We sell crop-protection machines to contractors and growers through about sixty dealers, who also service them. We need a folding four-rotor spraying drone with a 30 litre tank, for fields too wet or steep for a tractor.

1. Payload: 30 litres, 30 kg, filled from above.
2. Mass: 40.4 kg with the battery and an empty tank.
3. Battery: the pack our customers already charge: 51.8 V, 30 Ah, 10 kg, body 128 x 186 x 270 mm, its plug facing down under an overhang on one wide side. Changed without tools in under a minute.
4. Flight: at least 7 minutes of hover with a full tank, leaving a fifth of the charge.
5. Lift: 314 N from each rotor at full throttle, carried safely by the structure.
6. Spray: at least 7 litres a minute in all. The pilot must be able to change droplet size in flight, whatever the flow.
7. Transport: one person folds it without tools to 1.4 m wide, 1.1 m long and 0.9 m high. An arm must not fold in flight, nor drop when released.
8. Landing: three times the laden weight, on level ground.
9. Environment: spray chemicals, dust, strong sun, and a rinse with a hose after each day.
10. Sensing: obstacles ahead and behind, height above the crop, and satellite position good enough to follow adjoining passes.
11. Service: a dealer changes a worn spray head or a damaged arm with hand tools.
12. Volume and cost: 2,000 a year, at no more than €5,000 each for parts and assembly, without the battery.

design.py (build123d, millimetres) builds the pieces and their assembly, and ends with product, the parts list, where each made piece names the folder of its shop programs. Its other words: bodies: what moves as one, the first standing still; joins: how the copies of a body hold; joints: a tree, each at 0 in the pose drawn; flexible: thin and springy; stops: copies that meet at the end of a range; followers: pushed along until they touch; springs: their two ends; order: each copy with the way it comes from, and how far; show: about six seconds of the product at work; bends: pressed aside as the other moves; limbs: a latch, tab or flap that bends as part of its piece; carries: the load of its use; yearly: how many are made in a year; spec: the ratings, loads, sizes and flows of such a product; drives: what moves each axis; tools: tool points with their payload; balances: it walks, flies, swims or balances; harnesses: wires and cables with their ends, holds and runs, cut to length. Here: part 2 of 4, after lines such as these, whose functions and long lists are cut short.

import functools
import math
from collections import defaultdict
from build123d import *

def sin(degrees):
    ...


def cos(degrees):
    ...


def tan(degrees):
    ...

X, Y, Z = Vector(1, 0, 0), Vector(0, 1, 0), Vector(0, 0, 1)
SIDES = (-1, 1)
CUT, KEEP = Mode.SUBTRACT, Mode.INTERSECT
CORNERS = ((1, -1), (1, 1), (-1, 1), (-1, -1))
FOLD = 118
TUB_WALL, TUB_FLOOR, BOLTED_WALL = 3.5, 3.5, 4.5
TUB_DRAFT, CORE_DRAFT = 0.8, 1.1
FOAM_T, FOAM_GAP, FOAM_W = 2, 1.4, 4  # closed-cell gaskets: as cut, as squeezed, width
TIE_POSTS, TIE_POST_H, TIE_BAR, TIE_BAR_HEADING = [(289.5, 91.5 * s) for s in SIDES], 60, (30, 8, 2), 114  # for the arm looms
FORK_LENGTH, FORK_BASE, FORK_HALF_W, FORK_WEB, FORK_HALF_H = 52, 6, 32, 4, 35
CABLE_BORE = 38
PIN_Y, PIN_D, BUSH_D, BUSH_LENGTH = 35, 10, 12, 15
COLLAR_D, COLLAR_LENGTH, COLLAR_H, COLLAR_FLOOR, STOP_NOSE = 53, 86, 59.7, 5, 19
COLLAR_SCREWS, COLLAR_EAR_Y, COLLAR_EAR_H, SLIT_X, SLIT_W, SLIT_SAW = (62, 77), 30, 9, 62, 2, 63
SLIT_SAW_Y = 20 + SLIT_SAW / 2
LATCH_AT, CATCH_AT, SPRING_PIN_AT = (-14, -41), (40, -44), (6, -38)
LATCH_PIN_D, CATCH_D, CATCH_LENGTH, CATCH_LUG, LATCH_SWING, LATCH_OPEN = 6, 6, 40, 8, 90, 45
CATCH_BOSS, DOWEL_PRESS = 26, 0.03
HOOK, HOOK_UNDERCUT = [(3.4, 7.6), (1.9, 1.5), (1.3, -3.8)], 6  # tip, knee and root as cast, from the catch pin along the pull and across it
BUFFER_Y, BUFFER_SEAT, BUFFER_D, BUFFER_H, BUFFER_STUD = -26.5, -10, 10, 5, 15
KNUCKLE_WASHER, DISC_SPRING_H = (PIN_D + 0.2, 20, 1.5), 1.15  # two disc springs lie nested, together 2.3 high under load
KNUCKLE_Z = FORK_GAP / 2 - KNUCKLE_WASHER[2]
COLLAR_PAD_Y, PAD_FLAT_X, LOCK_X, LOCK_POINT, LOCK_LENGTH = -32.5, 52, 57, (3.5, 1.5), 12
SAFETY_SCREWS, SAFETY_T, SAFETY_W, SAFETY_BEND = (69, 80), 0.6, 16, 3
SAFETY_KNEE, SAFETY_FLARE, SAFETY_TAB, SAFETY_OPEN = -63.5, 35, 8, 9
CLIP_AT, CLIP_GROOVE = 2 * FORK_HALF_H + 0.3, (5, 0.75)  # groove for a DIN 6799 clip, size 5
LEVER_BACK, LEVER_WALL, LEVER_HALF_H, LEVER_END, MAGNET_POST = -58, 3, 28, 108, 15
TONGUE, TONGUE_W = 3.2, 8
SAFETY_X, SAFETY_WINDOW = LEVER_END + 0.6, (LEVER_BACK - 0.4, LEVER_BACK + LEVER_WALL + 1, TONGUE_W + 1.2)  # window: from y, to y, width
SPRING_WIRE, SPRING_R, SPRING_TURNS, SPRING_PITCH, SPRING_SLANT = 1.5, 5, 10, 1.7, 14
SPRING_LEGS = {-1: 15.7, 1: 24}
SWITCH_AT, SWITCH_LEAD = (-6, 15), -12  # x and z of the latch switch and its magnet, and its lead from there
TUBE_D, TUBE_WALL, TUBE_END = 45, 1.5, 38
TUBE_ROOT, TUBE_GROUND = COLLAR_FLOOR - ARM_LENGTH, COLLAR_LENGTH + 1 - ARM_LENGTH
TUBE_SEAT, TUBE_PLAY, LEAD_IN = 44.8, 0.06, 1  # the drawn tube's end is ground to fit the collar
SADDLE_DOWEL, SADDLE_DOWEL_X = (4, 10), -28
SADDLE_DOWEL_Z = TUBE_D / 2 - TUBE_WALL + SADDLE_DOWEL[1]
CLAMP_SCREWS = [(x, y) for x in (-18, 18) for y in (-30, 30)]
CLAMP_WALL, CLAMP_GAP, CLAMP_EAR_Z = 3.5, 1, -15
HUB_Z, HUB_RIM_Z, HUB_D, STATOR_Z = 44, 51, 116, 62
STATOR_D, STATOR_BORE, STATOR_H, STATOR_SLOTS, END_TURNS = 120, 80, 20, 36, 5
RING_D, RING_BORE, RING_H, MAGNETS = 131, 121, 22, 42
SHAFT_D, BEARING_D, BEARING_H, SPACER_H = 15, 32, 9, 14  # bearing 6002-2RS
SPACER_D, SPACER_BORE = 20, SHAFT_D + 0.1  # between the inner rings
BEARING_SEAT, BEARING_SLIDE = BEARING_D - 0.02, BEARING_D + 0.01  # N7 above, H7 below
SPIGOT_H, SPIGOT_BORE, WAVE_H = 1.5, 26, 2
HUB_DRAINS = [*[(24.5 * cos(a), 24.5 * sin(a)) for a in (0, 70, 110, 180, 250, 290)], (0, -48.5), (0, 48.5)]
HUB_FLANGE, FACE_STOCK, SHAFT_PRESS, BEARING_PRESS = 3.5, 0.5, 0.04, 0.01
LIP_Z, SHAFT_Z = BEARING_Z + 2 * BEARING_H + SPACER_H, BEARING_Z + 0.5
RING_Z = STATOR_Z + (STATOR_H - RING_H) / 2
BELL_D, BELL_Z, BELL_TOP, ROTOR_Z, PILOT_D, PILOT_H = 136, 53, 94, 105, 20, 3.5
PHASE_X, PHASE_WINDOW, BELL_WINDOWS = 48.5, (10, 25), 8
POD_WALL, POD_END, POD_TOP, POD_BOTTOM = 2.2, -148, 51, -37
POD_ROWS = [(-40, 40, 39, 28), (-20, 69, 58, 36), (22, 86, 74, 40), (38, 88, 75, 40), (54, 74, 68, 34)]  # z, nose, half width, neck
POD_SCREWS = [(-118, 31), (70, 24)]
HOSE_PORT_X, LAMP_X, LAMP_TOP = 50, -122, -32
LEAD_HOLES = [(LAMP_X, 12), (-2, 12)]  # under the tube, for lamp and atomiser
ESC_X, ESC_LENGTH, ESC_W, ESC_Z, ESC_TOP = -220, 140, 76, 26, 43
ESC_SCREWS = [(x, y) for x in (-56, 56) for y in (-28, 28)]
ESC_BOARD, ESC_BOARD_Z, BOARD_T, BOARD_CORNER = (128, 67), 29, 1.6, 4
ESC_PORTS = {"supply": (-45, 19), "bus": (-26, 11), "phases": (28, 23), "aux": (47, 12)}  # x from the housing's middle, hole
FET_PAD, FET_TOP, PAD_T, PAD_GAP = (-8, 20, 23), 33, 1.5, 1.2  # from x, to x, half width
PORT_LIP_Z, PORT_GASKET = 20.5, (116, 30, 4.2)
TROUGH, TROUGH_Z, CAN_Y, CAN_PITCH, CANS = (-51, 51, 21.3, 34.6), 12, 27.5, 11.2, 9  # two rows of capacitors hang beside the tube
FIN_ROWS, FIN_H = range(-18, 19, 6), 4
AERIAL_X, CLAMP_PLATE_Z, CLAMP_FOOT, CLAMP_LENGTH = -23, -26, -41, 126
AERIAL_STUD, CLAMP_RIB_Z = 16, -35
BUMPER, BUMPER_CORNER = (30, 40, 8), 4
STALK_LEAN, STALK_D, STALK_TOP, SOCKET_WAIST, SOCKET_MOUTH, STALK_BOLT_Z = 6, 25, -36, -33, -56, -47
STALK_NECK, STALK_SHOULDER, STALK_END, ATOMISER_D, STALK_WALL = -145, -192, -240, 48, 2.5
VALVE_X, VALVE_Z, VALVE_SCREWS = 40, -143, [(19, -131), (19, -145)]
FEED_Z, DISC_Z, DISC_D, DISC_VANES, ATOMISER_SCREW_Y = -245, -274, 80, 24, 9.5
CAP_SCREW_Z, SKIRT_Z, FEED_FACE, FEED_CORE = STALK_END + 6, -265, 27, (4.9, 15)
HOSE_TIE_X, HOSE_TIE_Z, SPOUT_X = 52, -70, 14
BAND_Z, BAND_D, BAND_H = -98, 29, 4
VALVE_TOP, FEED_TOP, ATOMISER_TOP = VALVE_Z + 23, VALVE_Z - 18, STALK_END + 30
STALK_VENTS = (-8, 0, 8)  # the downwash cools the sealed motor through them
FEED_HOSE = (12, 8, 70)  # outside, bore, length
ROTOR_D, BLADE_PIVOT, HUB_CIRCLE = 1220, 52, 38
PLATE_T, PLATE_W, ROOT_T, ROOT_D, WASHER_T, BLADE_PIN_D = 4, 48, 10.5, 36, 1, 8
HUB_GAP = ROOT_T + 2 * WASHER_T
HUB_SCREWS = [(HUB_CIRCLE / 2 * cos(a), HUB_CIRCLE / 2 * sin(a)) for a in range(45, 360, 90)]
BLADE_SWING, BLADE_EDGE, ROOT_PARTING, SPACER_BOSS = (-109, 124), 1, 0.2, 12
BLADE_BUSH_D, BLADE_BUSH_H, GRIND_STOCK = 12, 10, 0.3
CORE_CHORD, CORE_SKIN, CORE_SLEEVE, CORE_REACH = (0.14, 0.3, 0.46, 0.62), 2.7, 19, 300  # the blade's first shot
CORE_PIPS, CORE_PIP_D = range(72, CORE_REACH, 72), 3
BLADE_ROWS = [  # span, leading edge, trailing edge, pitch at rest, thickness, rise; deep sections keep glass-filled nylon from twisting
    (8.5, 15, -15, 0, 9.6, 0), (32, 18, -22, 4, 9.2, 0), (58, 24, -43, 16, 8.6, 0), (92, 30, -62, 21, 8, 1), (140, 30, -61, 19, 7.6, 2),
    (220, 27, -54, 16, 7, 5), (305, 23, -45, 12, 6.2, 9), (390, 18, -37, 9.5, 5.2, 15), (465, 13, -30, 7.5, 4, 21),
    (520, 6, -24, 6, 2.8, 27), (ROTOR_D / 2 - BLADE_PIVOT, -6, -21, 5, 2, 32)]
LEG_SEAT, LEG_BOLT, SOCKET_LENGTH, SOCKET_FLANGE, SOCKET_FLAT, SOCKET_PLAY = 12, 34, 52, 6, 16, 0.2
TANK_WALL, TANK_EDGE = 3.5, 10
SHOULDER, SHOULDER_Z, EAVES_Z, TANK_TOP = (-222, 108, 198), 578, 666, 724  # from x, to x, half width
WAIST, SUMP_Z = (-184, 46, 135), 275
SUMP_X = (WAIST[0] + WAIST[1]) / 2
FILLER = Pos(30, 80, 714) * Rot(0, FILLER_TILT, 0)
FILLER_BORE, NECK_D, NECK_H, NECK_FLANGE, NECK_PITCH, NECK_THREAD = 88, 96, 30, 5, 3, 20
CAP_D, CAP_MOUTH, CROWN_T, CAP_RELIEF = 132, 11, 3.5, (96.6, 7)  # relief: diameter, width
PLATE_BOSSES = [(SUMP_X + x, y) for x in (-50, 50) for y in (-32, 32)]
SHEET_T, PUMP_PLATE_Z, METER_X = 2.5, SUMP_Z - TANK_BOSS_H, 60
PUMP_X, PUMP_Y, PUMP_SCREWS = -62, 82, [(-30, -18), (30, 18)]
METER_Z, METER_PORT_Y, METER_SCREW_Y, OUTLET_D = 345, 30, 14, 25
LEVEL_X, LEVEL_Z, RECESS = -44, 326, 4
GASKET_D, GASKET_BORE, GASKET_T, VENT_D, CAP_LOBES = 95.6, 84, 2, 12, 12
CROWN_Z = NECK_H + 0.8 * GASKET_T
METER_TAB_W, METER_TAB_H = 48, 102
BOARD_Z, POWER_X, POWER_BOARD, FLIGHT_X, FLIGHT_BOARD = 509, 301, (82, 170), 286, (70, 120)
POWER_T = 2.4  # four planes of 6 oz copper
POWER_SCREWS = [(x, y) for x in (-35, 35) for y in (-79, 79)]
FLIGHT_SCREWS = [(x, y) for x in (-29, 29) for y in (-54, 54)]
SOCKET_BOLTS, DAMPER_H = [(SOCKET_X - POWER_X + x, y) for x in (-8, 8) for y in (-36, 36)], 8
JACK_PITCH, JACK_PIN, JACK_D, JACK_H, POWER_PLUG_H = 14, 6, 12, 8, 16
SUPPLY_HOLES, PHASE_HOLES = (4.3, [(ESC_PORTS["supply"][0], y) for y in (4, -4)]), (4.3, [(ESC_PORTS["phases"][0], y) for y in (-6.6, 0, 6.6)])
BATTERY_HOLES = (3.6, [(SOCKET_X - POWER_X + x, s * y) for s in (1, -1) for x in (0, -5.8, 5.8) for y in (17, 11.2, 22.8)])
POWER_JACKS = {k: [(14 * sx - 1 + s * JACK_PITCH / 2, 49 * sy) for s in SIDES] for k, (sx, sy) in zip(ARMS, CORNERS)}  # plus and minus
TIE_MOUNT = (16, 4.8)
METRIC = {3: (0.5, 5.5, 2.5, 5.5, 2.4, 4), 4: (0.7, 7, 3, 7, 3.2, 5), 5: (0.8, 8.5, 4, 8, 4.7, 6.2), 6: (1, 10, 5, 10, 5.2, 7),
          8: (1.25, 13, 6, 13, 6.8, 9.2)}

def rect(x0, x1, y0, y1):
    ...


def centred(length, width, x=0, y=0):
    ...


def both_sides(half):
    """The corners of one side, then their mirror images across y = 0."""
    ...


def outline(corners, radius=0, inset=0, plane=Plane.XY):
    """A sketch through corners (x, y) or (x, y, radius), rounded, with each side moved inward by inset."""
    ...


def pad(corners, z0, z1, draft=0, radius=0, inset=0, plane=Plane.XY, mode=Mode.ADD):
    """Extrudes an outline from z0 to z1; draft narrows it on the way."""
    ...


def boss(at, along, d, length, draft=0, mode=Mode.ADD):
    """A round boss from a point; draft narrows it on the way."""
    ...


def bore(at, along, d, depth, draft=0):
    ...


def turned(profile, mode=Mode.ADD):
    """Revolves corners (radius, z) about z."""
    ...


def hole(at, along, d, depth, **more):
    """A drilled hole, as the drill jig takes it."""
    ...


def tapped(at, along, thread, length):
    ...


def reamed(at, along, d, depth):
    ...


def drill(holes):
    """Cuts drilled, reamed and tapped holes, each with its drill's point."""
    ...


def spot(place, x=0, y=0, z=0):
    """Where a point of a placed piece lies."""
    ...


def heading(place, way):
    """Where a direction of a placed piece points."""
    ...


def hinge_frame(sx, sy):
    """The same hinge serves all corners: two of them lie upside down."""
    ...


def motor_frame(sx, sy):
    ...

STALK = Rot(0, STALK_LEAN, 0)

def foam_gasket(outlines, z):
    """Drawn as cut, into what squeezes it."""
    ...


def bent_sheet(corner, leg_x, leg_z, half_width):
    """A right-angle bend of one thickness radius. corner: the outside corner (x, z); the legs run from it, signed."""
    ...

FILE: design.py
def arm_collar_holes():
    holes = [*[reamed((0, PIN_Y, s * KNUCKLE_Z), Z * -s, BUSH_D, BUSH_LENGTH) for s in SIDES],
             reamed((*CATCH_AT, CATCH_BOSS / 2), -Z, CATCH_D - DOWEL_PRESS, CATCH_BOSS + 3),
             tapped((LOCK_X, COLLAR_PAD_Y, 0), Y, 5, 13), *[tapped((x, COLLAR_PAD_Y, 0), Y, 4, 6.5) for x in SAFETY_SCREWS]]
    for x in COLLAR_SCREWS:
        holes += [tapped((x, COLLAR_EAR_Y, COLLAR_EAR_H), -Z, 5, 2 * COLLAR_EAR_H + 2), hole((x, COLLAR_EAR_Y, COLLAR_EAR_H), -Z, 5.5, COLLAR_EAR_H + 0.8)]
    return holes


def make_arm_collar(cast=False):
    """The tube's socket, with a braced knuckle, stop nose, catch lug, clamp ears and a pad for the lock screw and the safety catch."""
    top, web_y = COLLAR_H / 2, FORK_HALF_W - (FORK_LENGTH - STOP_NOSE) * tan(1)
    with BuildPart() as collar:
        boss((3, 0, 0), X, COLLAR_D, COLLAR_LENGTH - 3)
        for s in SIDES:
            pad(rect(0, COLLAR_FLOOR, COLLAR_PAD_Y, PIN_Y), 0, top * s, 1, 1)
            pad(rect(44, COLLAR_LENGTH - 0.5, COLLAR_PAD_Y - FACE_STOCK, -22), 0, 5 * s, 1.5, 1)
            pad(rect(2, 42, -2.5, 2.5), 0, top * s, 1, 1)
            for y in SIDES:
                pad([(2, 15 * y), (33, y), (41, y), (2, 19 * y)], 0, top * s, 1)
            boss((0, PIN_Y, 0), Z * s, 20.5, top, 1)
            pad([(2, 16, 0), (5.6, 16, 0), (6, 29.8, 2.5), (45, 6), (47.5, 10), (7, 36, 0), (2, 36, 0)], 0, top * s, 1, 1)
            pad(rect(-STOP_NOSE, 0, web_y - PIN_Y, 3), 0, 22 * s, 1.2, 1, plane=Plane(Pos(0, PIN_Y) * Rot(0, 0, -FOLD)))
            pad([(20, -22), (CATCH_AT[0] - 8, CATCH_AT[1] - 6, 5), (CATCH_AT[0] + 7, CATCH_AT[1] - 6, 5), (52, -22)], 0, CATCH_LUG / 2 * s, 1.5)
            boss((*CATCH_AT, 0), Z * s, 11.6, CATCH_BOSS / 2, 1)
            bore((*CATCH_AT, CATCH_BOSS / 2 * s), Z * -s, CATCH_D - 0.4, CATCH_BOSS / 2, 2)
            for x in COLLAR_SCREWS:
                pad(rect(x - 5.3, x + 5.3, 18, COLLAR_EAR_Y + 5.5), 0, COLLAR_EAR_H * s, 2, 5)
                bore((x, COLLAR_EAR_Y, COLLAR_EAR_H * s), Z * -s, 4, COLLAR_EAR_H, 2)
            bore((0, PIN_Y, top * s), Z * -s, BUSH_D - 0.4, top, 1)
            bore((0, PIN_Y, KNUCKLE_Z * s), Z * s, KNUCKLE_WASHER[1] + 1, 2, -5)
        bore((COLLAR_LENGTH, 0, 0), -X, TUBE_D - 1, COLLAR_LENGTH - COLLAR_FLOOR - 0.5, CORE_DRAFT)
        bore((COLLAR_FLOOR + 1, 0, 0), -X, CABLE_BORE + 1, COLLAR_FLOOR + 1, 4)
        if not cast:
            bore((COLLAR_FLOOR, 0, 0), X, TUBE_SEAT, COLLAR_LENGTH)
            bore((COLLAR_LENGTH, 0, 0), -X, TUBE_SEAT + 2 * LEAD_IN, LEAD_IN, 45)
            pad(rect(PAD_FLAT_X, COLLAR_LENGTH, COLLAR_PAD_Y - 1, COLLAR_PAD_Y), -8, 8, mode=CUT)
            with BuildSketch():
                SlotCenterPoint((SLIT_X + 30, SLIT_SAW_Y), (SLIT_X, SLIT_SAW_Y), SLIT_SAW)
            extrude(amount=SLIT_W / 2, both=True, mode=CUT)
            drill(arm_collar_holes())
    return collar.part


def latch_lever_holes():
    return [hole((*LATCH_AT, LEVER_HALF_H), -Z, LATCH_PIN_D + 0.1, 60),
            *[reamed((*SPRING_PIN_AT, s * LEVER_HALF_H), Z * -s, 4 - DOWEL_PRESS, 9) for s in SIDES]]


def hook_frame():
    """On the catch pin, x along the pull from the lever's pivot."""
    return Plane(CATCH_AT, Vector(CATCH_AT) - Vector(LATCH_AT), Z).location


def make_latch_lever(cast=False):
    """A tapering channel. The lead-ins of its two hooks draw the arm against the buffer; past their crest the pin drops into an undercut seat."""
    face = both_sides([(LATCH_AT[0] - 8, LEVER_HALF_H, 0), (12, LEVER_HALF_H, 10), (30, 19, 10), (58, 19, 20), (LEVER_END, 10, 6)])
    tip, knee, root = (spot(hook_frame(), *p) for p in HOOK)
    flank = [(-30, -64), (120, -64), (120, -52), (62, -42), (tip.X + 4, tip.Y, 1), (tip.X, tip.Y, 0.6), (knee.X, knee.Y), (root.X, root.Y, 0.6),
             (35.5, root.Y, 2), (29.5, -36, 3), (10, -33.5), (-19, -33.5, 3), (-30, -45)]
    with BuildPart() as lever:
        pad(face, -LEVER_BACK, 30, 1.5, plane=Plane.XZ)
        pad([(-40, *p[1:]) if p[0] < 0 else p for p in face], -LEVER_BACK - LEVER_WALL, 30, -2.5, inset=LEVER_WALL + 1.7, plane=Plane.XZ, mode=CUT)
        pad(flank, -40, 40, mode=KEEP)
        pad(rect(-40, LATCH_AT[0], -23, 23), -LEVER_BACK, -LEVER_BACK - LEVER_WALL, -6, plane=Plane.XZ, mode=CUT)
        pad(centred(2 * TONGUE, TONGUE_W, LEVER_END), -LEVER_BACK, -LEVER_BACK - LEVER_WALL, 5, 1, plane=Plane.XZ)
        boss((SWITCH_AT[0], LEVER_BACK + LEVER_WALL, SWITCH_AT[1]), Y, 8, MAGNET_POST, 3)
        if not cast:
            pad([(-CATCH_D / 2, 10), (-CATCH_D / 2, 0), (CATCH_D / 2, 0), (CATCH_D / 2, 10)], -25, 25, plane=Plane(hook_frame() * Rot(0, 0, HOOK_UNDERCUT)),
                mode=CUT)
            bore((*CATCH_AT, -25), Z, CATCH_D, 50)
            drill(latch_lever_holes())
    return lever.part


def safety_path():
    """The middle of the safety catch's strip: foot, leg and flared tab."""
    x, y = SAFETY_X + SAFETY_T / 2, COLLAR_PAD_Y - SAFETY_T / 2
    return [(SAFETY_SCREWS[0] - 6, y), (x, y), (x, SAFETY_KNEE), (x + SAFETY_TAB * sin(SAFETY_FLARE), SAFETY_KNEE - SAFETY_TAB * cos(SAFETY_FLARE))]


def make_safety_catch():
    """A spring hasp whose window snaps over the shut lever's tongue; a thumb pushes its tab outward with about 6 N to free the lever."""
    with BuildPart() as catch:
        with BuildLine() as path:
            FilletPolyline(*safety_path(), radius=SAFETY_BEND + SAFETY_T / 2)
        with BuildSketch(Plane(safety_path()[0], Y, X)):
            Rectangle(SAFETY_T, SAFETY_W)
        sweep(path=path.wire())
        low, high, width = SAFETY_WINDOW
        pad(rect(low, high, -width / 2, width / 2), SAFETY_X, SAFETY_X + SAFETY_T, radius=0.5, plane=Plane.YZ, mode=CUT)
        for x in SAFETY_SCREWS:
            bore((x, COLLAR_PAD_Y, 0), -Y, 4.3, SAFETY_T)
    return catch.part


def latch_pin_profile(groove=True):
    r, (d, width) = LATCH_PIN_D / 2, CLIP_GROOVE
    cut = [(r, -CLIP_AT - width), (d / 2, -CLIP_AT - width), (d / 2, -CLIP_AT), (r, -CLIP_AT)] if groove else []
    return [(0, -CLIP_AT - 3), (r - 0.5, -CLIP_AT - 3), (r, -CLIP_AT - 2.5), *cut, (r, 0), (5, 0), (5, 1.5), (4.5, 2), (0, 2)]


def make_latch_pin():
    with BuildPart() as pin:
        turned(latch_pin_profile())
    return pin.part


def make_latch_spring():
    """A torsion spring, its coils drawn as a ring; the legs leave along -x and +x."""
    height = SPRING_TURNS * SPRING_PITCH
    with BuildPart() as spring:
        turned([(*p, SPRING_WIRE / 2 - 0.05) for p in centred(SPRING_WIRE + 0.02, height + SPRING_WIRE + 0.02, SPRING_R)])
        for s in SIDES:
            boss((0, SPRING_R, -s * height / 2), X * s, SPRING_WIRE, SPRING_LEGS[s])
    return spring.part


# ---------------------------------------------------------------- arm, controller housing and pod


def arm_tube_holes():
    """Holes for the leads, for the saddle's dowel, and for the collar's lock screw: one for each corner, which sets its motor's tilt."""
    above = [hole((ESC_X + x, 0, TUBE_D / 2), -Z, d, 14) for x, d in ESC_PORTS.values()]
    below = [hole((x, 0, -TUBE_D / 2), Z, d, 9) for x, d in ((ESC_X + AERIAL_X, 10), *LEAD_HOLES)]
    collars = [motor_frame(*corner).inverse() * hinge_frame(*corner) for corner in CORNERS]
    index = [hole(spot(collar, LOCK_X, -TUBE_D / 2), heading(collar, Y), LOCK_POINT[0] + 0.1, 4) for collar in collars]
    return [*above, *below, *index, hole((SADDLE_DOWEL_X, 0, TUBE_D / 2), -Z, SADDLE_DOWEL[0] + 0.1, 4)]


def make_arm_tube():
    with BuildPart() as tube:
        with BuildSketch(Plane.YZ.offset(TUBE_ROOT)):
            Circle(TUBE_D / 2)
            Circle(TUBE_D / 2 - TUBE_WALL, mode=CUT)
        extrude(amount=TUBE_END - TUBE_ROOT)
        with BuildSketch(Plane.YZ.offset(TUBE_ROOT)):
            Circle(TUBE_D)
            Circle((TUBE_SEAT - TUBE_PLAY) / 2, mode=CUT)
        extrude(amount=TUBE_GROUND - TUBE_ROOT, mode=CUT)
        drill(arm_tube_holes())
    return tube.part


def clamp_body(z0, z1):
    """What bounds one half of the motor's clamp."""
    with BuildPart() as body:
        pad(centred(2 * TUBE_END, 90), z0, z1, 1.5)
    return body.part


def motor_saddle_holes():
    return [reamed((SADDLE_DOWEL_X, 0, SADDLE_DOWEL_Z), -Z, SADDLE_DOWEL[0] - DOWEL_PRESS, SADDLE_DOWEL[1] + 2)]


def make_motor_saddle(cast=False):
    """Upper half of the motor's clamp, clocked on the tube by a dowel. Its posts carry the stator hub; its spigot centres it and seats the wave spring."""
    top = HUB_Z + SPIGOT_H
    with BuildPart() as saddle:
        boss((-50, 0, 0), X, TUBE_D + 2 * CLAMP_WALL, 100)
        for x, y in CLAMP_SCREWS:
            boss((x, y, 0), Z, 14.5, HUB_Z, 1.5)
            pad(rect(10, 32, -2.5, 2.5), 0, HUB_Z - 4, 1.5, plane=Plane(Vector(), Vector(x, y), Z))
        boss((0, 0, top), -Z, BEARING_D - 0.3, top - 15, -1.5)
        boss((SADDLE_DOWEL_X, 0, SADDLE_DOWEL_Z), -Z, 9, 9, -3)
        add(clamp_body(CLAMP_GAP, top), mode=KEEP)
        bore((-50, 0, 0), X, TUBE_D, 100)
        bore((0, 0, top), -Z, SPIGOT_BORE, top, -1.5)
        for x, y in CLAMP_SCREWS:
            bore((x, y, HUB_Z), -Z, 5.6, HUB_Z, -1.5)
        if not cast:
            drill(motor_saddle_holes())
    return saddle.part


def motor_cap_holes():
    return [hole(spot(STALK, 0, SOCKET_FLAT + 1, STALK_BOLT_Z), -Y, 4.2, 36)]


def make_motor_cap(cast=False):
    """Lower half of the motor's clamp, with the leaning socket of the stalk."""
    x = spot(STALK, z=STALK_BOLT_Z).X
    with BuildPart() as cap:
        boss((-50, 0, 0), X, TUBE_D + 2 * CLAMP_WALL, 100)
        for ear, y in CLAMP_SCREWS:
            pad(centred(13, 20, ear, math.copysign(27, y)), 0, CLAMP_EAR_Z, 2, 6)
        pad(centred(33.5, 2 * SOCKET_FLAT, x), SOCKET_MOUTH, -12, -1, 15, 0.25)
        add(clamp_body(-CLAMP_GAP, -70), mode=KEEP)
        bore((-50, 0, 0), X, TUBE_D, 100)
        bore((x, 0, SOCKET_WAIST), -Z, STALK_D - 3.5, 25, -1.5)
        bore((x, 0, SOCKET_WAIST), Z, STALK_D - 3.5, 20, -10)
        for ear, y in CLAMP_SCREWS:
            bore((ear, y, CLAMP_EAR_Z), Z, 5.6, 15, -2.6)
        if not cast:
            bore(spot(STALK, z=STALK_TOP), heading(STALK, -Z), STALK_D + SOCKET_PLAY, 30)
            drill(motor_cap_holes())
    return cap.part


def pod_body(inset):
    """The left half of the pod, or with inset its room: a teardrop in plan, widest under the motor's rim."""
    sections = []
    for z, nose, wide, neck in POD_ROWS:
        plan = [(nose + 0.2, -6), (nose - 1.5, wide * 0.62, 26), (nose * 0.42, wide, 34), (-38, wide, 60), (-100, neck + 1, 60),
                (POD_END + 1, neck, 6), (POD_END - 0.2, -6)]
        sections.append(outline(plan, inset=inset * (1.3 if z < 0 or z > 50 else 1.1), plane=Plane.XY.offset(z)))
    side = [(-170, POD_BOTTOM), (110, POD_BOTTOM), (110, POD_TOP), (-66, POD_TOP, 30), (-104, POD_TOP - 7, 30), (-170, POD_TOP - 8)]
    with BuildPart() as body:
        loft(sections, ruled=True)
        pad(side, 0, -90, 1, inset=inset, plane=Plane.XZ, mode=KEEP)
    return body.part


def pod_openings():
    """Motor, tube, stalk, hose and lamp pass through the seam: from, along, diameter, length."""
    return [((0, 0, 44), Z, HUB_D + 0.6, 20), ((POD_END + 6, 0, 0), -X, TUBE_D, 20), ((-4, 0, -30), -Z, 38, 20),
            ((HOSE_PORT_X, 0, -16), -Z, 15, 30), ((LAMP_X, 0, -30), -Z, 22, 20)]


def pod_half(floor, hole_d):
    with BuildPart() as room:
        add(pod_body(POD_WALL))
        for x, z in POD_SCREWS:
            bore((x, 0, z), Y, 10.5, 80, -0.6)
    with BuildPart() as half:
        add(pod_body(0))
        add(room.part, mode=CUT)
        for opening in pod_openings():
            bore(*opening)
        for x, z in POD_SCREWS:
            bore((x, floor, z), Y, 7.2, 80, -0.6)
            bore((x, 0, z), Y, hole_d, floor)
    return half.part


def make_pod_left():
    return pod_half(3, 3.9)


def make_pod_right():
    with BuildPart() as half:
        add(pod_half(11, 2.8))
        mirror(about=Plane.XZ, mode=Mode.REPLACE)
    return half.part


def port_bores():
    return [(x, 0, d - 2.6) for x, d in ESC_PORTS.values()]


def make_controller_base():
    """Sits astride the tube, lines its cable holes with lips, and has a trough for each row of capacitors; x from the housing's middle."""
    plan, under = centred(ESC_LENGTH, ESC_W), ESC_Z - 2.5
    with BuildPart() as base:
        pad(plan, ESC_Z, -20, 0.7, 8)
        pad(plan, under, -20, -0.7, 8, inset=3, mode=CUT)
        for x, y in ESC_SCREWS:
            pad(rect(x - 1.2, x + 1.2, 0, y), under, 6, 0.7)
            boss((x, y, under), -Z, 8.5, 18, 0.7)
            boss((x, y, ESC_Z), Z, 8.5, ESC_BOARD_Z - ESC_Z, 2)
        for s in SIDES:
            trough = [(x, s * y) for x, y in rect(*TROUGH)]
            pad(trough, ESC_Z, TROUGH_Z - 2, 0.7, 2, inset=-2)
            pad(trough, ESC_Z, TROUGH_Z, 0.7, 2, mode=CUT)
        bore((-80, 0, 0), X, TUBE_D, 160)
        pad(both_sides([(1, TUBE_D / 2 - 0.03), (-24, TUBE_D / 2 + 1.5)]), -80, 80, plane=Plane(Vector(), Z, X), mode=CUT)
        for x, y in ESC_SCREWS:
            bore((x, y, ESC_BOARD_Z), -Z, 4.4, 25, -0.6)
        for x, y, d in port_bores():
            boss((x, y, under), -Z, d + 2.2, under - PORT_LIP_Z, 2)
            bore((x, y, ESC_Z), -Z, d, ESC_Z - PORT_LIP_Z, 1)
    return base.part


def lid_gasket_outlines():
    return [[(*p, 8 - w) for p in centred(ESC_LENGTH - 2 * w, ESC_W - 2 * w)] for w in (0, 3.2)]


def make_lid_gasket():
    return foam_gasket(lid_gasket_outlines(), ESC_Z)


def make_port_gasket():
    """Seals each port against the board's underside, so that nothing in the tube gets into the housing."""
    # After soldering, each port is filled with silicone sealant round its leads; the fill is left undrawn
    length, width, thickness = PORT_GASKET
    with BuildPart() as gasket:
        pad(centred(length, width), ESC_Z, ESC_Z + thickness, radius=1)
        for x, y, d in port_bores():
            bore((x, y, ESC_Z), Z, d, thickness)
    return gasket.part


def controller_clamp_holes():
    return [tapped((AERIAL_X, 0, CLAMP_FOOT), Z, 8, AERIAL_STUD + 5)]


def make_controller_clamp(cast=False):
    """Closes under the tube; on the front arms its boss takes the aerial."""
    end = CLAMP_LENGTH / 2
    with BuildPart() as clamp:
        pad(both_sides([(-end, 33), (14 - end, 33), (14 - end, 14), (end - 14, 14), (end - 14, 33), (end, 33)]), CLAMP_PLATE_Z + 3, CLAMP_PLATE_Z, 2, 4)
        for x in {x for x, y in ESC_SCREWS}:
            for s in SIDES:
                pad(centred(2.6, 56, x + 5 * s), CLAMP_PLATE_Z, CLAMP_RIB_Z, 0.7, 1)
                pad(centred(2.6, 64, x + 4.5 * s), CLAMP_PLATE_Z + 3, -8, 0.7)
        boss((AERIAL_X, 0, CLAMP_PLATE_Z), -Z, 14, CLAMP_PLATE_Z - CLAMP_FOOT, 1)
        bore((AERIAL_X, 0, CLAMP_FOOT), Z, 6.4, AERIAL_STUD + 3, 1)
        bore((-80, 0, 0), X, TUBE_D, 160)
        for x, y in ESC_SCREWS:
            bore((x, y, CLAMP_PLATE_Z), Z, 4.6, 3, 1)
        if not cast:
            drill(controller_clamp_holes())
    return clamp.part


def controller_lid_holes():
    return [tapped((x, y, ESC_BOARD_Z + BOARD_T), Z, 4, 10.5) for x, y in ESC_SCREWS]


def make_controller_lid(cast=False):
    """The finned heat sink; a sunken pan reaches down to the transistors."""
    plan, pan = centred(ESC_LENGTH, ESC_W), rect(FET_PAD[0], FET_PAD[1], -FET_PAD[2], FET_PAD[2])
    with BuildPart() as lid:
        pad(plan, ESC_Z + FOAM_GAP, ESC_TOP, 3, 8)
        fillet(lid.edges().group_by(Axis.Z)[-1], 3)
        pad(plan, ESC_Z + FOAM_GAP, ESC_TOP - 2, 3, 8, inset=2.2, mode=CUT)
        pad(pan, FET_TOP + PAD_GAP, ESC_TOP - 1, -4, 3)
        pad(pan, FET_TOP + 3.5, ESC_TOP, -4, 3, inset=2.2, mode=CUT)
        for y in FIN_ROWS:
            pad(rect(-64, 64, y - 1.4, y + 1.4), ESC_TOP - 1, ESC_TOP + FIN_H, 5, 1)
        pad(pan, ESC_TOP - 2, ESC_TOP + FIN_H, -4, 3, inset=2.2 - (ESC_TOP - 5.5 - FET_TOP) * tan(4), mode=CUT)
        for x, y in ESC_SCREWS:
            boss((x, y, ESC_BOARD_Z + BOARD_T), Z, 8, 11, -3)
            boss((x, y, ESC_TOP), Z, 9, FIN_H, 5)
        if not cast:
            drill(controller_lid_holes())
    return lid.part


def make_arm_bumper():
    with BuildPart() as bumper:
        pad(centred(*BUMPER[:2]), 0, BUMPER[2], radius=BUMPER_CORNER)
    return bumper.part


def circuit_board(size, *holes, thickness=BOARD_T):
    """A bare board; holes are pairs of a diameter and its places."""
    with BuildPart() as board:
        pad(centred(*size), 0, thickness, radius=BOARD_CORNER)
        for d, places in holes:
            with Locations(places):
                Hole(d / 2)
    return board.part


def make_controller_board():
    return circuit_board(ESC_BOARD, (4.3, ESC_SCREWS), SUPPLY_HOLES, PHASE_HOLES)


def make_power_board():
    return circuit_board(POWER_BOARD, (3.2, POWER_SCREWS), (4.3, SOCKET_BOLTS), (JACK_PIN, sum(POWER_JACKS.values(), [])), BATTERY_HOLES, thickness=POWER_T)


def make_flight_board():
    return circuit_board(FLIGHT_BOARD, (3.2, FLIGHT_SCREWS))


# ---------------------------------------------------------------- motor and rotor


def stator_hub_holes():
    return [tapped((x, y, HUB_Z), Z, 5, 17) for x, y in CLAMP_SCREWS]


def bearing_bore():
    """Diameter and z: the lower bearing slides, the upper one is pressed in under the lip."""
    return [(BEARING_SLIDE, HUB_Z + 0.5), (BEARING_SLIDE, LIP_Z - BEARING_H - 2), (BEARING_SEAT, LIP_Z - BEARING_H - 1), (BEARING_SEAT, LIP_Z)]


def make_stator_hub(cast=False):
    """A flange with the stator's seat and the bearing tube; the phase leads pass a window, and each pocket has a drain."""
    top, r, foot, web = STATOR_Z + STATOR_H, STATOR_BORE / 2, HUB_Z - FACE_STOCK, HUB_Z + HUB_FLANGE
    with BuildPart() as hub:
        turned([(15.6, foot), (HUB_D / 2 + 0.6, foot), (HUB_D / 2 + 0.3, HUB_RIM_Z), (HUB_D / 2 - 3, HUB_RIM_Z), (HUB_D / 2 - 3.4, web),
                (r + 2.4, web, 1), (r + 2, STATOR_Z + 0.5), (r + 0.9, STATOR_Z + 0.5), (r + 0.4, top), (r - 2.2, top), (r - 2.9, web, 1.5),
                (20.5, web, 1.5), (19.5, top), (13.5, top), (13.8, LIP_Z - 0.5), (14.6, LIP_Z - 0.5)])
        for x, y in CLAMP_SCREWS:
            boss((x, y, HUB_Z + 1), Z, 11, 13, 2)
            bore((x, y, foot), Z, 4, 12, 1.5)
        for angle in range(30, 390, 60):
            pad(rect(17, r, -2, 2), HUB_Z + 1, top - 8, 2, plane=Plane(Rot(0, 0, angle)))
        pad(centred(*PHASE_WINDOW, PHASE_X), foot, STATOR_Z - 4, -3, 4, mode=CUT)
        for x, y in HUB_DRAINS:
            bore((x, y, foot), Z, 4.2, web - foot, -3)
        if not cast:
            turned([(0, foot), (60, foot), (60, HUB_RIM_Z + 1), (HUB_D / 2, HUB_RIM_Z + 1), (HUB_D / 2, HUB_Z), (BEARING_SLIDE / 2 + 0.5, HUB_Z),
                    *[(d / 2, z) for d, z in bearing_bore()], (0, LIP_Z)], CUT)
            turned([(r, STATOR_Z), (r + 5, STATOR_Z), (r + 5, top), (r - 0.5, top), (r, top - 0.5)], CUT)
            drill(stator_hub_holes())
    return hub.part


def motor_bell_holes():
    return [tapped((x, y, ROTOR_Z), -Z, 5, 17) for x, y in HUB_SCREWS]


def make_motor_bell(cast=False):
    """The cup that carries the magnet ring, with cooling windows; its outside and the rotor's seat are turned true."""
    r, shelf, foot, top, seat_r = BELL_D / 2, RING_Z + RING_H, BELL_Z - FACE_STOCK, ROTOR_Z + FACE_STOCK, (SHAFT_D - SHAFT_PRESS) / 2
    with BuildPart() as bell:
        turned([(RING_D / 2 - 0.3, foot), (r + 0.9, foot), (r + 0.3, BELL_TOP, 3), (10.8, BELL_TOP, 1), (10.4, top), (6.6, top),
                (7.2, LIP_Z - 0.5), (9.8, LIP_Z - 0.5), (10.8, BELL_TOP - 3, 1.5), (r - 4.6, BELL_TOP - 3, 1.5), (RING_D / 2 - 1.6, shelf - 0.5),
                (RING_D / 2 - 1.2, shelf - 0.5)])
        for x, y in HUB_SCREWS:
            boss((x, y, top), -Z, 10, top - BELL_TOP + 1, -2)
            bore((x, y, top), -Z, 4, 12, 1.5)
        for angle in range(0, 360, 360 // BELL_WINDOWS):
            pad(both_sides([(30, 6), (58, 16)]), BELL_TOP - 3, BELL_TOP, -6, 4, plane=Plane(Rot(0, 0, angle)), mode=CUT)
            pad(rect(9.5, 36, -1.8, 1.8), BELL_TOP - 2, BELL_TOP - 10, 4, plane=Plane(Rot(0, 0, angle + 180 / BELL_WINDOWS)))
        if not cast:
            turned([(r, BELL_Z), (RING_D / 2 + 0.5, BELL_Z), (RING_D / 2, BELL_Z + 0.5), (RING_D / 2, shelf), (40, shelf), (40, LIP_Z), (seat_r, LIP_Z),
                    (seat_r, ROTOR_Z), (r, ROTOR_Z)], KEEP)
            drill(motor_bell_holes())
    return bell.part


def make_motor_shaft():
    """Its head is the rotor's pilot; its foot ends inside the lower bearing, so that its screw clamps both inner rings and their spacer."""
    r, top = (SHAFT_D + BEARING_PRESS) / 2, ROTOR_Z + PILOT_H
    with BuildPart() as shaft:
        turned([(0, SHAFT_Z), (r - 0.5, SHAFT_Z), (r, SHAFT_Z + 1), (r, ROTOR_Z), (PILOT_D / 2, ROTOR_Z), (PILOT_D / 2, top), (0, top)])
        drill([SHAFT_THREAD])
    return shaft.part


SHAFT_THREAD = tapped((0, 0, SHAFT_Z), Z, 6, 14)

def make_bearing_spacer():
    with BuildPart() as spacer:
        turned(rect(SPACER_BORE / 2, SPACER_D / 2, 0, SPACER_H))
    return spacer.part


def hub_plate_outline():
    end = BLADE_PIVOT + ROOT_D / 2
    return both_sides([(-end, 15, 14), (0, PLATE_W / 2 + 1, 60), (end, 15, 14)])


def hub_plate_holes():
    return [(0, 0, PILOT_D + 0.1), *[(x, y, 5.3) for x, y in HUB_SCREWS], *[(s * BLADE_PIVOT, 0, BLADE_PIN_D + 0.1) for s in SIDES]]


def make_hub_plate():
    with BuildPart() as plate:
        pad(hub_plate_outline(), 0, PLATE_T)
        for x, y, d in hub_plate_holes():
            bore((x, y, 0), Z, d, PLATE_T)
    return plate.part


def make_hub_spacer(cast=False):
    """Both faces are ground parallel, so that the blades track."""
    foot, height = -GRIND_STOCK, HUB_GAP + 2 * GRIND_STOCK
    with BuildPart() as spacer:
        boss((0, 0, foot), Z, HUB_CIRCLE - 3, height, 2)
        for x, y in HUB_SCREWS:
            boss((x, y, foot), Z, SPACER_BOSS, height, 2)
            bore((x, y, foot), Z, 5.5, height, -3)
        bore((0, 0, foot), Z, HUB_CIRCLE - 12, height, -3)
        if not cast:
            boss((0, 0, 0), Z, 2 * HUB_CIRCLE, HUB_GAP, mode=KEEP)
    return spacer.part


def blade_point(row, along, side=0):
    """A point of a blade's section: along runs from the leading edge (0) to the trailing edge (1); side 1 is the back, -1 the face, 0 the camber line."""
    span, lead, trail, pitch, thickness, rise = row
    y = lead + (trail - lead) * along
    camber = (lead - trail) * min(pitch, 10) / 70 * along * (1 - along)
    half = 1.3 * (thickness - BLADE_EDGE / 3) * math.sqrt(abs(along)) * (1 - along) + BLADE_EDGE / 2 * along
    return Vector(span, y, rise + y * tan(pitch) + camber + side * half)


def blade_section(row):
    stations = [1 - cos(a) for a in range(10, 91, 10)]
    points = [*[blade_point(row, t, 1) for t in reversed(stations)], blade_point(row, 0), *[blade_point(row, t, -1) for t in stations]]
    return Face(Wire([Edge.make_spline(points, parameters=list(range(len(points)))), Edge.make_line(points[-1], points[0])]))


def blade_foil():
    with BuildPart() as foil:
        loft([blade_section(row) for row in BLADE_ROWS])
    return foil.part


def blade_root():
    """A solid eye; its hole is cored small and reamed for the bush."""
    r, top, core = ROOT_D / 2, ROOT_T / 2, BLADE_BUSH_D / 2 - 0.4
    with BuildPart() as eye:
        turned([(core, ROOT_PARTING), (core + 0.1, top), (r - 0.2, top), (r, ROOT_PARTING), (r - 0.2, -top), (core + 0.1, -top)])
    return eye.part


def core_section(row):
    half = Z * min(max(row[4] / 2 - CORE_SKIN, 0.8), 1.7)
    back, face = ([blade_point(row, t) + half * s for t in CORE_CHORD] for s in (1, -1))
    return Face(Wire([Edge.make_spline(back), Edge.make_line(back[-1], face[-1]), Edge.make_spline(face[::-1]), Edge.make_line(face[0], back[0])]))


def core_parts():
    """A tang along the camber, a flanged sleeve and pips; sleeve and pips reach the mould's faces and hold the core for the second shot."""
    r, flange, half = CORE_SLEEVE / 2, ROOT_D / 2 - CORE_SKIN, 2.3
    with BuildPart() as tang:
        loft([core_section(row) for row in BLADE_ROWS])
        split(bisect_by=Plane.YZ.offset(CORE_REACH), keep=Keep.BOTTOM)
    with BuildPart() as sleeve:
        turned([(0, ROOT_T), (r - 0.2, ROOT_T), (r, half), (flange, half), (flange, -half), (r, -half), (r - 0.2, -ROOT_T), (0, -ROOT_T)])
    with BuildPart() as pips:
        for span in CORE_PIPS:
            boss((span, 0, -ROOT_T), Z, CORE_PIP_D, 3 * ROOT_T)
    return tang.part, sleeve.part, pips.part


def blade_core_holes():
    return [reamed((0, 0, ROOT_T), -Z, BLADE_BUSH_D, 2 * ROOT_T)]


def blade_shot(first, clockwise):
    foil, eye, parts = blade_foil(), blade_root(), core_parts()
    with BuildPart() as room:
        for part in parts:
            add(part)
    with BuildPart() as shot:
        add(foil)
        add(eye)
        add(room.part, mode=KEEP if first else CUT)
        if clockwise:
            mirror(about=Plane.XZ, mode=Mode.REPLACE)
        if first:
            drill(blade_core_holes())
    return shot.part


def make_blade_core_ccw():
    return blade_shot(first=True, clockwise=False)


def make_blade_core_cw():
    return blade_shot(first=True, clockwise=True)


def make_blade_ccw():
    return blade_shot(first=False, clockwise=False)


def make_blade_cw():
    return blade_shot(first=False, clockwise=True)


# ---------------------------------------------------------------- atomiser


def stalk_cores():
    """The two cores that meet in the stalk's neck (radius, z)."""
    r, wide, meet = STALK_D / 2 - STALK_WALL, ATOMISER_D / 2 - STALK_WALL, STALK_NECK + 25
    return ([(0, STALK_TOP), (r + 0.3, STALK_TOP), (r - 0.6, meet), (0, meet)],
            [(0, meet), (r - 0.6, meet), (r - 0.2, STALK_NECK), (wide - 0.4, STALK_SHOULDER), (wide + 0.2, STALK_END), (0, STALK_END)])


def make_stalk():
    """A hollow stem that flares into the atomiser motor's housing; a fin carries the valve, and a forked strut on a band the hose."""
    with BuildPart() as stalk:
        turned([(0, STALK_TOP), (STALK_D / 2, STALK_TOP), (STALK_D / 2, STALK_NECK, 40), (ATOMISER_D / 2, STALK_SHOULDER, 30),
                (ATOMISER_D / 2, STALK_END), (0, STALK_END)])
        pad([(8, -112), (25, -124), (25, -156), (8, -170)], -1.5, 1.5, radius=3, plane=Plane.XZ)
        turned([(0, BAND_Z), (BAND_D / 2, BAND_Z, 1), (BAND_D / 2, BAND_Z - BAND_H, 1), (0, BAND_Z - BAND_H)])
        fork = [(-20, -6), (-23, 8), (-17, 9), (-14, 3), (-10, 7), (-4, 7), (-4, -7), (-12, -8)]
        pad([(8, BAND_Z + 5), *[(HOSE_TIE_X + x, HOSE_TIE_Z + z) for x, z in fork], (8, BAND_Z - 6)], -1.5, 1.5, radius=1.5, plane=Plane.XZ)
        pad(centred(3, 5, HOSE_TIE_X - 9, HOSE_TIE_Z), -2, 2, plane=Plane.XZ, mode=CUT)
        for s in SIDES:
            boss((0, s * (ATOMISER_D / 2 + 0.5), CAP_SCREW_Z), Y * -s, 8, 2, -5)
            bore((0, 0, CAP_SCREW_Z), Y * s, 3.2, 30)
            bore((0, 0, STALK_BOLT_Z), Y * s, 4.2, 15)
            for x in STALK_VENTS:
                pad(centred(3, 22, x, ATOMISER_TOP - 5), 15 * s, 30 * s, -1, 1.2, plane=Plane.XZ, mode=CUT)
        for core in stalk_cores():
            turned(core, CUT)
        for x, z in VALVE_SCREWS:
            bore((x, -2, z), Y, 3.4, 4)
    return stalk.part


def atomiser_cap_holes():
    pilots = [hole((0, s * ATOMISER_D / 2, CAP_SCREW_Z), Y * -s, 2.3, 11) for s in SIDES]
    return [hole((FEED_FACE, 0, FEED_Z), -X, 5, 15, tap=6, tap_depth=7), hole((SPOUT_X, 0, FEED_Z - 6), Z, 4, 6), *pilots]


def make_atomiser_cap(cast=False):
    """Closes the stalk, carries the motor, and leads the liquid to the middle of the disc."""
    r, spigot = ATOMISER_D / 2, ATOMISER_D / 2 - STALK_WALL
    with BuildPart() as cap:
        turned([(5.5, STALK_END), (spigot - 3.7, STALK_END), (spigot - 3.5, STALK_END + 11), (spigot - 0.15, STALK_END + 11), (spigot, STALK_END),
                (r, STALK_END), (r - 0.5, SKIRT_Z), (r - 2.5, SKIRT_Z), (r - 2.9, STALK_END - 3), (5.6, STALK_END - 3)])
        pad([(-5, STALK_END), (-4.8, FEED_Z - 4.8, 4.5), (4.8, FEED_Z - 4.8, 4.5), (5, STALK_END)], 8.5, FEED_FACE, plane=Plane.YZ)
        bore((FEED_FACE, 0, FEED_Z), -X, *FEED_CORE, 0.6)
        for s in SIDES:
            pad(rect(-3.2, 3.2, 14.4 * s, 19.5 * s), STALK_END, STALK_END + 11, 0.7, 1)
            bore((0, s * ATOMISER_SCREW_Y, STALK_END), -Z, 3.4, 3)
        if not cast:
            drill(atomiser_cap_holes())
    return cap.part


def make_atomiser_disc():
    """Vanes fling the liquid off the rim; the hub sits on the shaft's flat."""
    with BuildPart() as disc:
        turned([(1.7, DISC_Z), (DISC_D / 2, DISC_Z), (DISC_D / 2 - 0.1, DISC_Z + 1.5), (5.2, DISC_Z + 2.2, 1), (5, DISC_Z + 14), (2.61, DISC_Z + 14),
                (2.5, DISC_Z + 3), (1.75, DISC_Z + 3)])
        pad(rect(2, 3.5, -2.6, 2.6), DISC_Z + 3, DISC_Z + 14, 0.6)
        with BuildSketch(Plane.XY.offset(DISC_Z + 1)):
            with PolarLocations(DISC_D / 2 - 11, DISC_VANES):
                Rectangle(20, 1.2)
        extrude(amount=3.2)
    return disc.part


def make_feed_hose():
    with BuildPart() as hose:
        turned(rect(FEED_HOSE[1] / 2, FEED_HOSE[0] / 2, 0, FEED_HOSE[2]))
    return hose.part


# ---------------------------------------------------------------- tank


def slope_off(at, normal, inset):
    split(bisect_by=Plane(at, z_dir=normal).offset(-inset), keep=Keep.BOTTOM)


@functools.cache
def tank_body(inset):
    """The tank's outside, or with inset its inside: a hipped shoulder on a waist with a funnel floor."""
    with BuildPart() as shoulder:
        pad(rect(SHOULDER[0], SHOULDER[1], -SHOULDER[2], SHOULDER[2]), SHOULDER_Z, TANK_TOP - inset, 2, inset=inset)
        slope_off((0, 0, SHOULDER_Z), -Z, inset)
        eaves = (EAVES_Z - SHOULDER_Z) * tan(2)
        slope_off((SHOULDER[0] + eaves, 0, EAVES_Z + 12), (-sin(32), 0, cos(32)), inset)
        slope_off(FILLER.position, heading(FILLER, Z), inset)
        for s in SIDES:
            slope_off((0, s * (SHOULDER[2] - eaves), EAVES_Z), (0, s * sin(45), cos(45)), inset)
        fillet(shoulder.edges(), TANK_EDGE - inset)
    with BuildPart() as waist:
        pad(rect(WAIST[0], WAIST[1], -WAIST[2], WAIST[2]), SHOULDER_Z + 40, SUMP_Z + inset, 1, inset=inset - 40 * tan(1))
        for s in SIDES:
            slope_off((SUMP_X + 68 * s, 0, SUMP_Z), (s * sin(20), 0, -cos(20)), inset)
            slope_off((0, 50 * s, SUMP_Z), (0, s * sin(16), -cos(16)), inset)
        fillet(waist.edges(), 2 * TANK_EDGE - inset)
    with BuildPart() as body:
        add(shoulder.part)
        add(waist.part)
        fillet(body.edges(Select.NEW), 4 + inset)
        for s in SIDES:
            flank = Plane((0, s * (WAIST[2] - inset), SHOULDER_Z), X, (0, -cos(1), s * sin(1)))
            panel, recess = rect(-140, 0, 450 - SHOULDER_Z, -20), rect(LEVEL_X - 42, LEVEL_X + 42, 270 - SHOULDER_Z, 402 - SHOULDER_Z)
            pad(panel, s, -3 * s, 55, 16, inset=inset * 0.3, plane=flank)
            pad(recess, -s, RECESS * s, 55, 16, inset=-inset * 0.3, plane=flank, mode=CUT)
    return body.part


def tank_holes():
    return [hole((SUMP_X, 0, SUMP_Z), Z, OUTLET_D, 8)]


def make_tank():
    with BuildPart() as tank:
        add(tank_body(0))
        add(tank_body(TANK_WALL), mode=CUT)
        bore(spot(FILLER, z=1), heading(FILLER, -Z), FILLER_BORE, 8)
        drill(tank_holes())
    return tank.part


def make_filler_neck(cast=False):
    r, stock = NECK_D / 2, 0.2 * cast
    with BuildPart() as neck:
        turned([(FILLER_BORE / 2, 0), (r + NECK_FLANGE, 0), (r + NECK_FLANGE - 0.1, NECK_FLANGE), (r + 2.5 * stock, NECK_FLANGE), (r + stock, NECK_H),
                (FILLER_BORE / 2 - 0.3, NECK_H)])
    return neck.part


def make_filler_cap(cast=False):
    """A threaded skirt with a brim and sloping grip ribs; z from the neck's foot. The thread's relief holds the gasket."""
    r, relief, brim = NECK_D / 2, CROWN_Z - CAP_RELIEF[1], CAP_MOUTH + CROWN_T
    moulded = [(r - 2, CROWN_Z), (r - 1.7, CAP_MOUTH)]
    threaded = [(CAP_RELIEF[0] / 2, CROWN_Z), (CAP_RELIEF[0] / 2, relief), (r, relief), (r, CAP_MOUTH)]
    with BuildPart() as cap:
        turned([(CAP_D / 2, CAP_MOUTH), (CAP_D / 2 - 0.1, brim), (r + 4.2, brim), (r + 3.7, CROWN_Z + CROWN_T, 4), (VENT_D / 2 + 0.1, CROWN_Z + CROWN_T),
                (VENT_D / 2, CROWN_Z), *(moulded if cast else threaded)])
        for angle in range(0, 360, 360 // CAP_LOBES):
            loft([outline(rect(r + 2, end, -half, half), 0.6, plane=Plane(Rot(0, 0, angle)).offset(z))
                  for end, half, z in ((CAP_D / 2 - 0.5, 1.5, brim), (r + 6, 1.1, CROWN_Z - 1))], ruled=True)
    return cap.part


def make_cap_gasket():
    with BuildPart() as gasket:
        turned(rect(GASKET_BORE / 2, GASKET_D / 2, 0, GASKET_T))
    return gasket.part


def pump_plate_holes():
    """Holes of the level part: x, y, diameter."""
    pumps = [(PUMP_X + x, s * PUMP_Y + y, 4.5) for s in SIDES for x, y in PUMP_SCREWS]
    return [(SUMP_X, 0, 78), *[(x, y, 6.6) for x, y in PLATE_BOSSES], *pumps]


def pump_plate_outline(end):
    return both_sides([(-134, 108, 10), (-18, 108, 10), (4, METER_TAB_W / 2, 10), (end, METER_TAB_W / 2, 0)])


def make_pump_plate():
    under = PUMP_PLATE_Z - SHEET_T
    with BuildPart() as plate:
        pad(pump_plate_outline(METER_X - 20), under, PUMP_PLATE_Z)
        bent_sheet((METER_X, under), -20, METER_TAB_H, METER_TAB_W / 2)
        for x, y, d in pump_plate_holes():
            bore((x, y, under), Z, d, SHEET_T)
        for s in SIDES:
            bore((METER_X, s * METER_SCREW_Y, METER_Z), -X, 4.5, SHEET_T)
    return plate.part


def make_sensor_holder():
    """An H-shaped cage, welded in the tank's recess; the level sensor slides in from above, past a barb on the cross bar. z out of the wall."""
    with BuildPart() as holder:
        for s in SIDES:
            pad([(24 * s, 23), (24 * s, -20.2), (19 * s, -20.2), (19 * s, -23), (27 * s, -23), (27 * s, 23)], 7, 0, 1, 1)
            pad(centred(4, 43, 23.5 * s), 7, 4, 1)
        pad(centred(50, 5, 0, 14), 7, 4, 1)
        pad(rect(-4, 4, 14, 23), 7, 4.5, 1)
        pad([(20.2, 5), (20.2, 3.4), (20.7, 3.4), (22.8, 4.5), (22.8, 5)], -3, 3, plane=Plane.YZ)
    return holder.part


# ---------------------------------------------------------------- bought parts


def hexagon(across_flats, z0, z1, mode=Mode.ADD):
    pad([(across_flats / 2 / cos(30) * cos(a), across_flats / 2 / cos(30) * sin(a)) for a in range(0, 360, 60)], z0, z1, mode=mode)


def make_cap_screw(d, length):
    """ISO 4762"""
    _, head, key, *_ = METRIC[d]
    with BuildPart() as screw:
        turned([(0, -length), (0.4 * d, -length), (d / 2, 0.1 * d - length), (d / 2, 0), (head / 2, 0), (head / 2, d), (0, d)])
        hexagon(key, d, 0.45 * d, CUT)
    return screw.part


def make_shoulder_screw(d, length, thread, thread_length, head, head_height):
    """ISO 7379"""
    r, end = d / 2 - 0.02, -length - thread_length
    with BuildPart() as screw:
        turned([(0, end), (thread / 2, end), (thread / 2, -length), (r, -length), (r, 0), (head / 2, 0), (head / 2, head_height), (0, head_height)])
        hexagon(d / 2, head_height, 2, CUT)
    return screw.part


def make_lock_screw():
    """ISO 4028 M5; the shoulder of its dog point is at z = 0."""
    d, length = LOCK_POINT
    top = LOCK_LENGTH - length
    with BuildPart() as screw:
        turned([(0, -length), (d / 2, -length), (d / 2, 0), (2, 0), (2.5, 0.5), (2.5, top), (0, top)])
        hexagon(2.5, top, top - 3, CUT)
    return screw.part


def make_tapping_screw(d, length):
    with BuildPart() as screw:
        turned([(0, -length), (0.1 * d, -length), (d / 2, 0.8 * d - length), (d / 2, 0), (0.94 * d, 0), (0.94 * d, 0.48 * d), (0.63 * d, 0.83 * d),
                (0, 0.83 * d)])
        pad(centred(d, 0.7), d, 0.35 * d, mode=CUT)
        pad(centred(0.7, d), d, 0.35 * d, mode=CUT)
    return screw.part


def make_lock_nut(d):
    """ISO 10511"""
    *_, flats, hex_height, height = METRIC[d]
    with BuildPart() as nut:
        hexagon(flats, 0, hex_height)
        boss((0, 0, 0), Z, 0.94 * flats, height)
        bore((0, 0, 0), Z, d, height)
    return nut.part


def make_thin_nut(d, flats, height):
    with BuildPart() as nut:
        hexagon(flats, 0, height)
        bore((0, 0, 0), Z, d, height)
    return nut.part


def make_ring(inside, outside, height):
    """Washers, bushes and bearing rings; without a bore, dowels and magnets."""
    with BuildPart() as ring:
        turned(rect(inside / 2, outside / 2, 0, height))
    return ring.part


def make_grommet(hole_d, bore_d):
    r, groove = hole_d / 2, TUB_WALL / 2
    with BuildPart() as grommet:
        turned([(bore_d / 2, groove + 2), (r + 2, groove + 2), (r + 2, groove), (r, groove), (r, -groove), (r + 1, -groove), (r - 0.5, -groove - 2),
                (bore_d / 2, -groove - 2)])
    return grommet.part


def make_phase_grommet():
    window, top = centred(*PHASE_WINDOW, PHASE_X), HUB_Z + HUB_FLANGE
    with BuildPart() as grommet:
        pad(window, HUB_Z - 1, HUB_Z, radius=4, inset=-1.5)
        pad(window, HUB_Z, top, radius=4)
        pad(window, top, top + 1, 40, 4, -0.8)
        pad(window, HUB_Z - 1, top + 1, radius=4, inset=0.8, mode=CUT)
    return grommet.part


def make_edge_bush(d, length):
    """Keeps leads and hoses off the edge of a bore."""
    r = d / 2 - 0.05
    with BuildPart() as bush:
        turned([(r - 1, -length), (r, -length), (r, 0), (r + 1.4, 0), (r + 1.4, 1.2), (r - 1, 1.2, 1)])
    return bush.part


def make_damper():
    """Rubber bobbin with an M3 stud below and an M3 thread above."""
    with BuildPart() as damper:
        turned([(0, -6), (1.5, -6), (1.5, 0), (4, 0), (4, DAMPER_H), (1.5, DAMPER_H), (1.5, 2), (0, 2)])
    return damper.part


def make_hinge_buffer():
    """A polyurethane pad on an M6 stud; its face is at z = 0."""
    with BuildPart() as buffer:
        boss((0, 0, 0), -Z, BUFFER_D, BUFFER_H)
        boss((0, 0, -BUFFER_H), -Z, 6, BUFFER_STUD)
    return buffer.part


def make_pillar(height):
    with BuildPart() as pillar:
        hexagon(7, 0, height)
        boss((0, 0, 0), -Z, 4, 8)
        bore((0, 0, height), -Z, 4, 10)
    return pillar.part


def make_tie_bar():
    with BuildPart() as bar:
        pad(centred(*TIE_BAR[:2]), 0, TIE_BAR[2], radius=2)
        bore((0, 0, 0), Z, 4.3, TIE_BAR[2])
    return bar.part


def make_tie_mount():
    """A self-adhesive foot; its bridge runs along x."""
    width, height = TIE_MOUNT
    with BuildPart() as foot:
        pad(centred(width, width), 0, 1.2, radius=2)
        pad(centred(11, 5), 0, height)
        pad(centred(6, 6), 1.2, height - 1.2, mode=CUT)
    return foot.part


def make_stator():
    """Wound laminations of the frameless motor."""
    with BuildPart() as stator:
        with BuildSketch(Plane.XY.offset(STATOR_Z)):
            Circle(STATOR_D / 2)
            Circle(STATOR_BORE / 2 + 0.02, mode=CUT)
            with PolarLocations(STATOR_D / 2 - 7, STATOR_SLOTS, 180 / STATOR_SLOTS):
                Rectangle(16, 1.6, mode=CUT)
        extrude(amount=STATOR_H)
        with BuildSketch(Plane.XY.offset(STATOR_Z - END_TURNS)):
            with PolarLocations(STATOR_D / 2 - 8.5, STATOR_SLOTS):
                Rectangle(11, 7.4)
        extrude(amount=STATOR_H + 2 * END_TURNS)
    return stator.part


def make_magnet_ring():
    with BuildPart() as ring:
        with BuildSketch(Plane.XY.offset(RING_Z)):
            Circle(RING_D / 2 - 0.03)
            Circle(RING_BORE / 2, mode=CUT)
            with PolarLocations(RING_BORE / 2, MAGNETS):
                Rectangle(5.6, 1.5, mode=CUT)
        extrude(amount=RING_H)
    return ring.part


def make_thermal_pad():
    with BuildPart() as sheet:
        pad(rect(FET_PAD[0], FET_PAD[1], -FET_PAD[2], FET_PAD[2]), FET_TOP + PAD_GAP - PAD_T, FET_TOP + PAD_GAP, radius=3)
    return sheet.part


def make_latch_switch():
    """A Hall sensor that is taught the shut lever's place; a bush takes its leads through the fork's web. z out of the web."""
    with BuildPart() as switch:
        pad(rect(-17, 5, -5, 5), 0, 3.5, radius=1.5)
        boss((SWITCH_LEAD, 0, 0), -Z, 5.7, FORK_WEB + 1.5)
        bore((SWITCH_LEAD, 0, 0), -Z, 4.7, FORK_WEB + 1.5)
    return switch.part


def make_arm_lamp():
    inner = POD_BOTTOM + POD_WALL + 0.25
    with BuildPart() as lamp:
        turned([(0, POD_BOTTOM - 4), (13.5, POD_BOTTOM - 4, 3), (13.5, POD_BOTTOM), (10.9, POD_BOTTOM), (10.9, inner), (13.5, inner), (13.5, LAMP_TOP),
                (0, LAMP_TOP)])
    return lamp.part


def make_aerial():
    with BuildPart() as aerial:
        turned([(0, -84), (3.5, -84, 2), (5, -6), (6.5, -4), (6.5, 0), (4, 0), (4, AERIAL_STUD), (0, AERIAL_STUD)])
    return aerial.part


def make_gnss_antenna():
    with BuildPart() as antenna:
        turned([(0, -10), (5, -10), (5, 0), (9.5, 0), (9, 38, 3), (0, 38)])
    return antenna.part


def make_atomiser_motor():
    with BuildPart() as case:
        turned([(2.55, STALK_END - 2), (5.4, STALK_END - 2), (5.4, STALK_END), (14, STALK_END), (14, ATOMISER_TOP, 2), (0, ATOMISER_TOP),
                (0, STALK_END + 24), (2.55, STALK_END + 24)])
        for s in SIDES:
            bore((0, s * ATOMISER_SCREW_Y, STALK_END), Z, 3, 7)
    return case.part


def make_atomiser_shaft():
    with BuildPart() as shaft:
        boss((0, 0, DISC_Z + 3), Z, 5, STALK_END + 24 - DISC_Z - 3.1)
        pad(rect(2, 3, -3, 3), DISC_Z, DISC_Z + 15, mode=CUT)
        bore((0, 0, DISC_Z + 3), Z, 3, 7)
    return shaft.part


def make_drip_valve():
    """Diaphragm check valve: push-in inlet above, barb below."""
    with BuildPart() as valve:
        boss((VALVE_X, 0, VALVE_TOP), -Z, 16, VALVE_TOP - FEED_TOP)
        boss((VALVE_X, 0, FEED_TOP), -Z, FEED_HOSE[1] + 0.3, 13)
        boss((VALVE_X, -9, VALVE_Z), Y, 30, 24)
        pad(rect(15, VALVE_X, VALVE_Z - 7, VALVE_Z + 17), -1.5, -8.5, radius=2, plane=Plane.XZ)
        bore((VALVE_X, 0, VALVE_TOP), -Z, 5, 60)
        for x, z in VALVE_SCREWS:
            bore((x, 1.5, z), Y, 3, 7)
    return valve.part
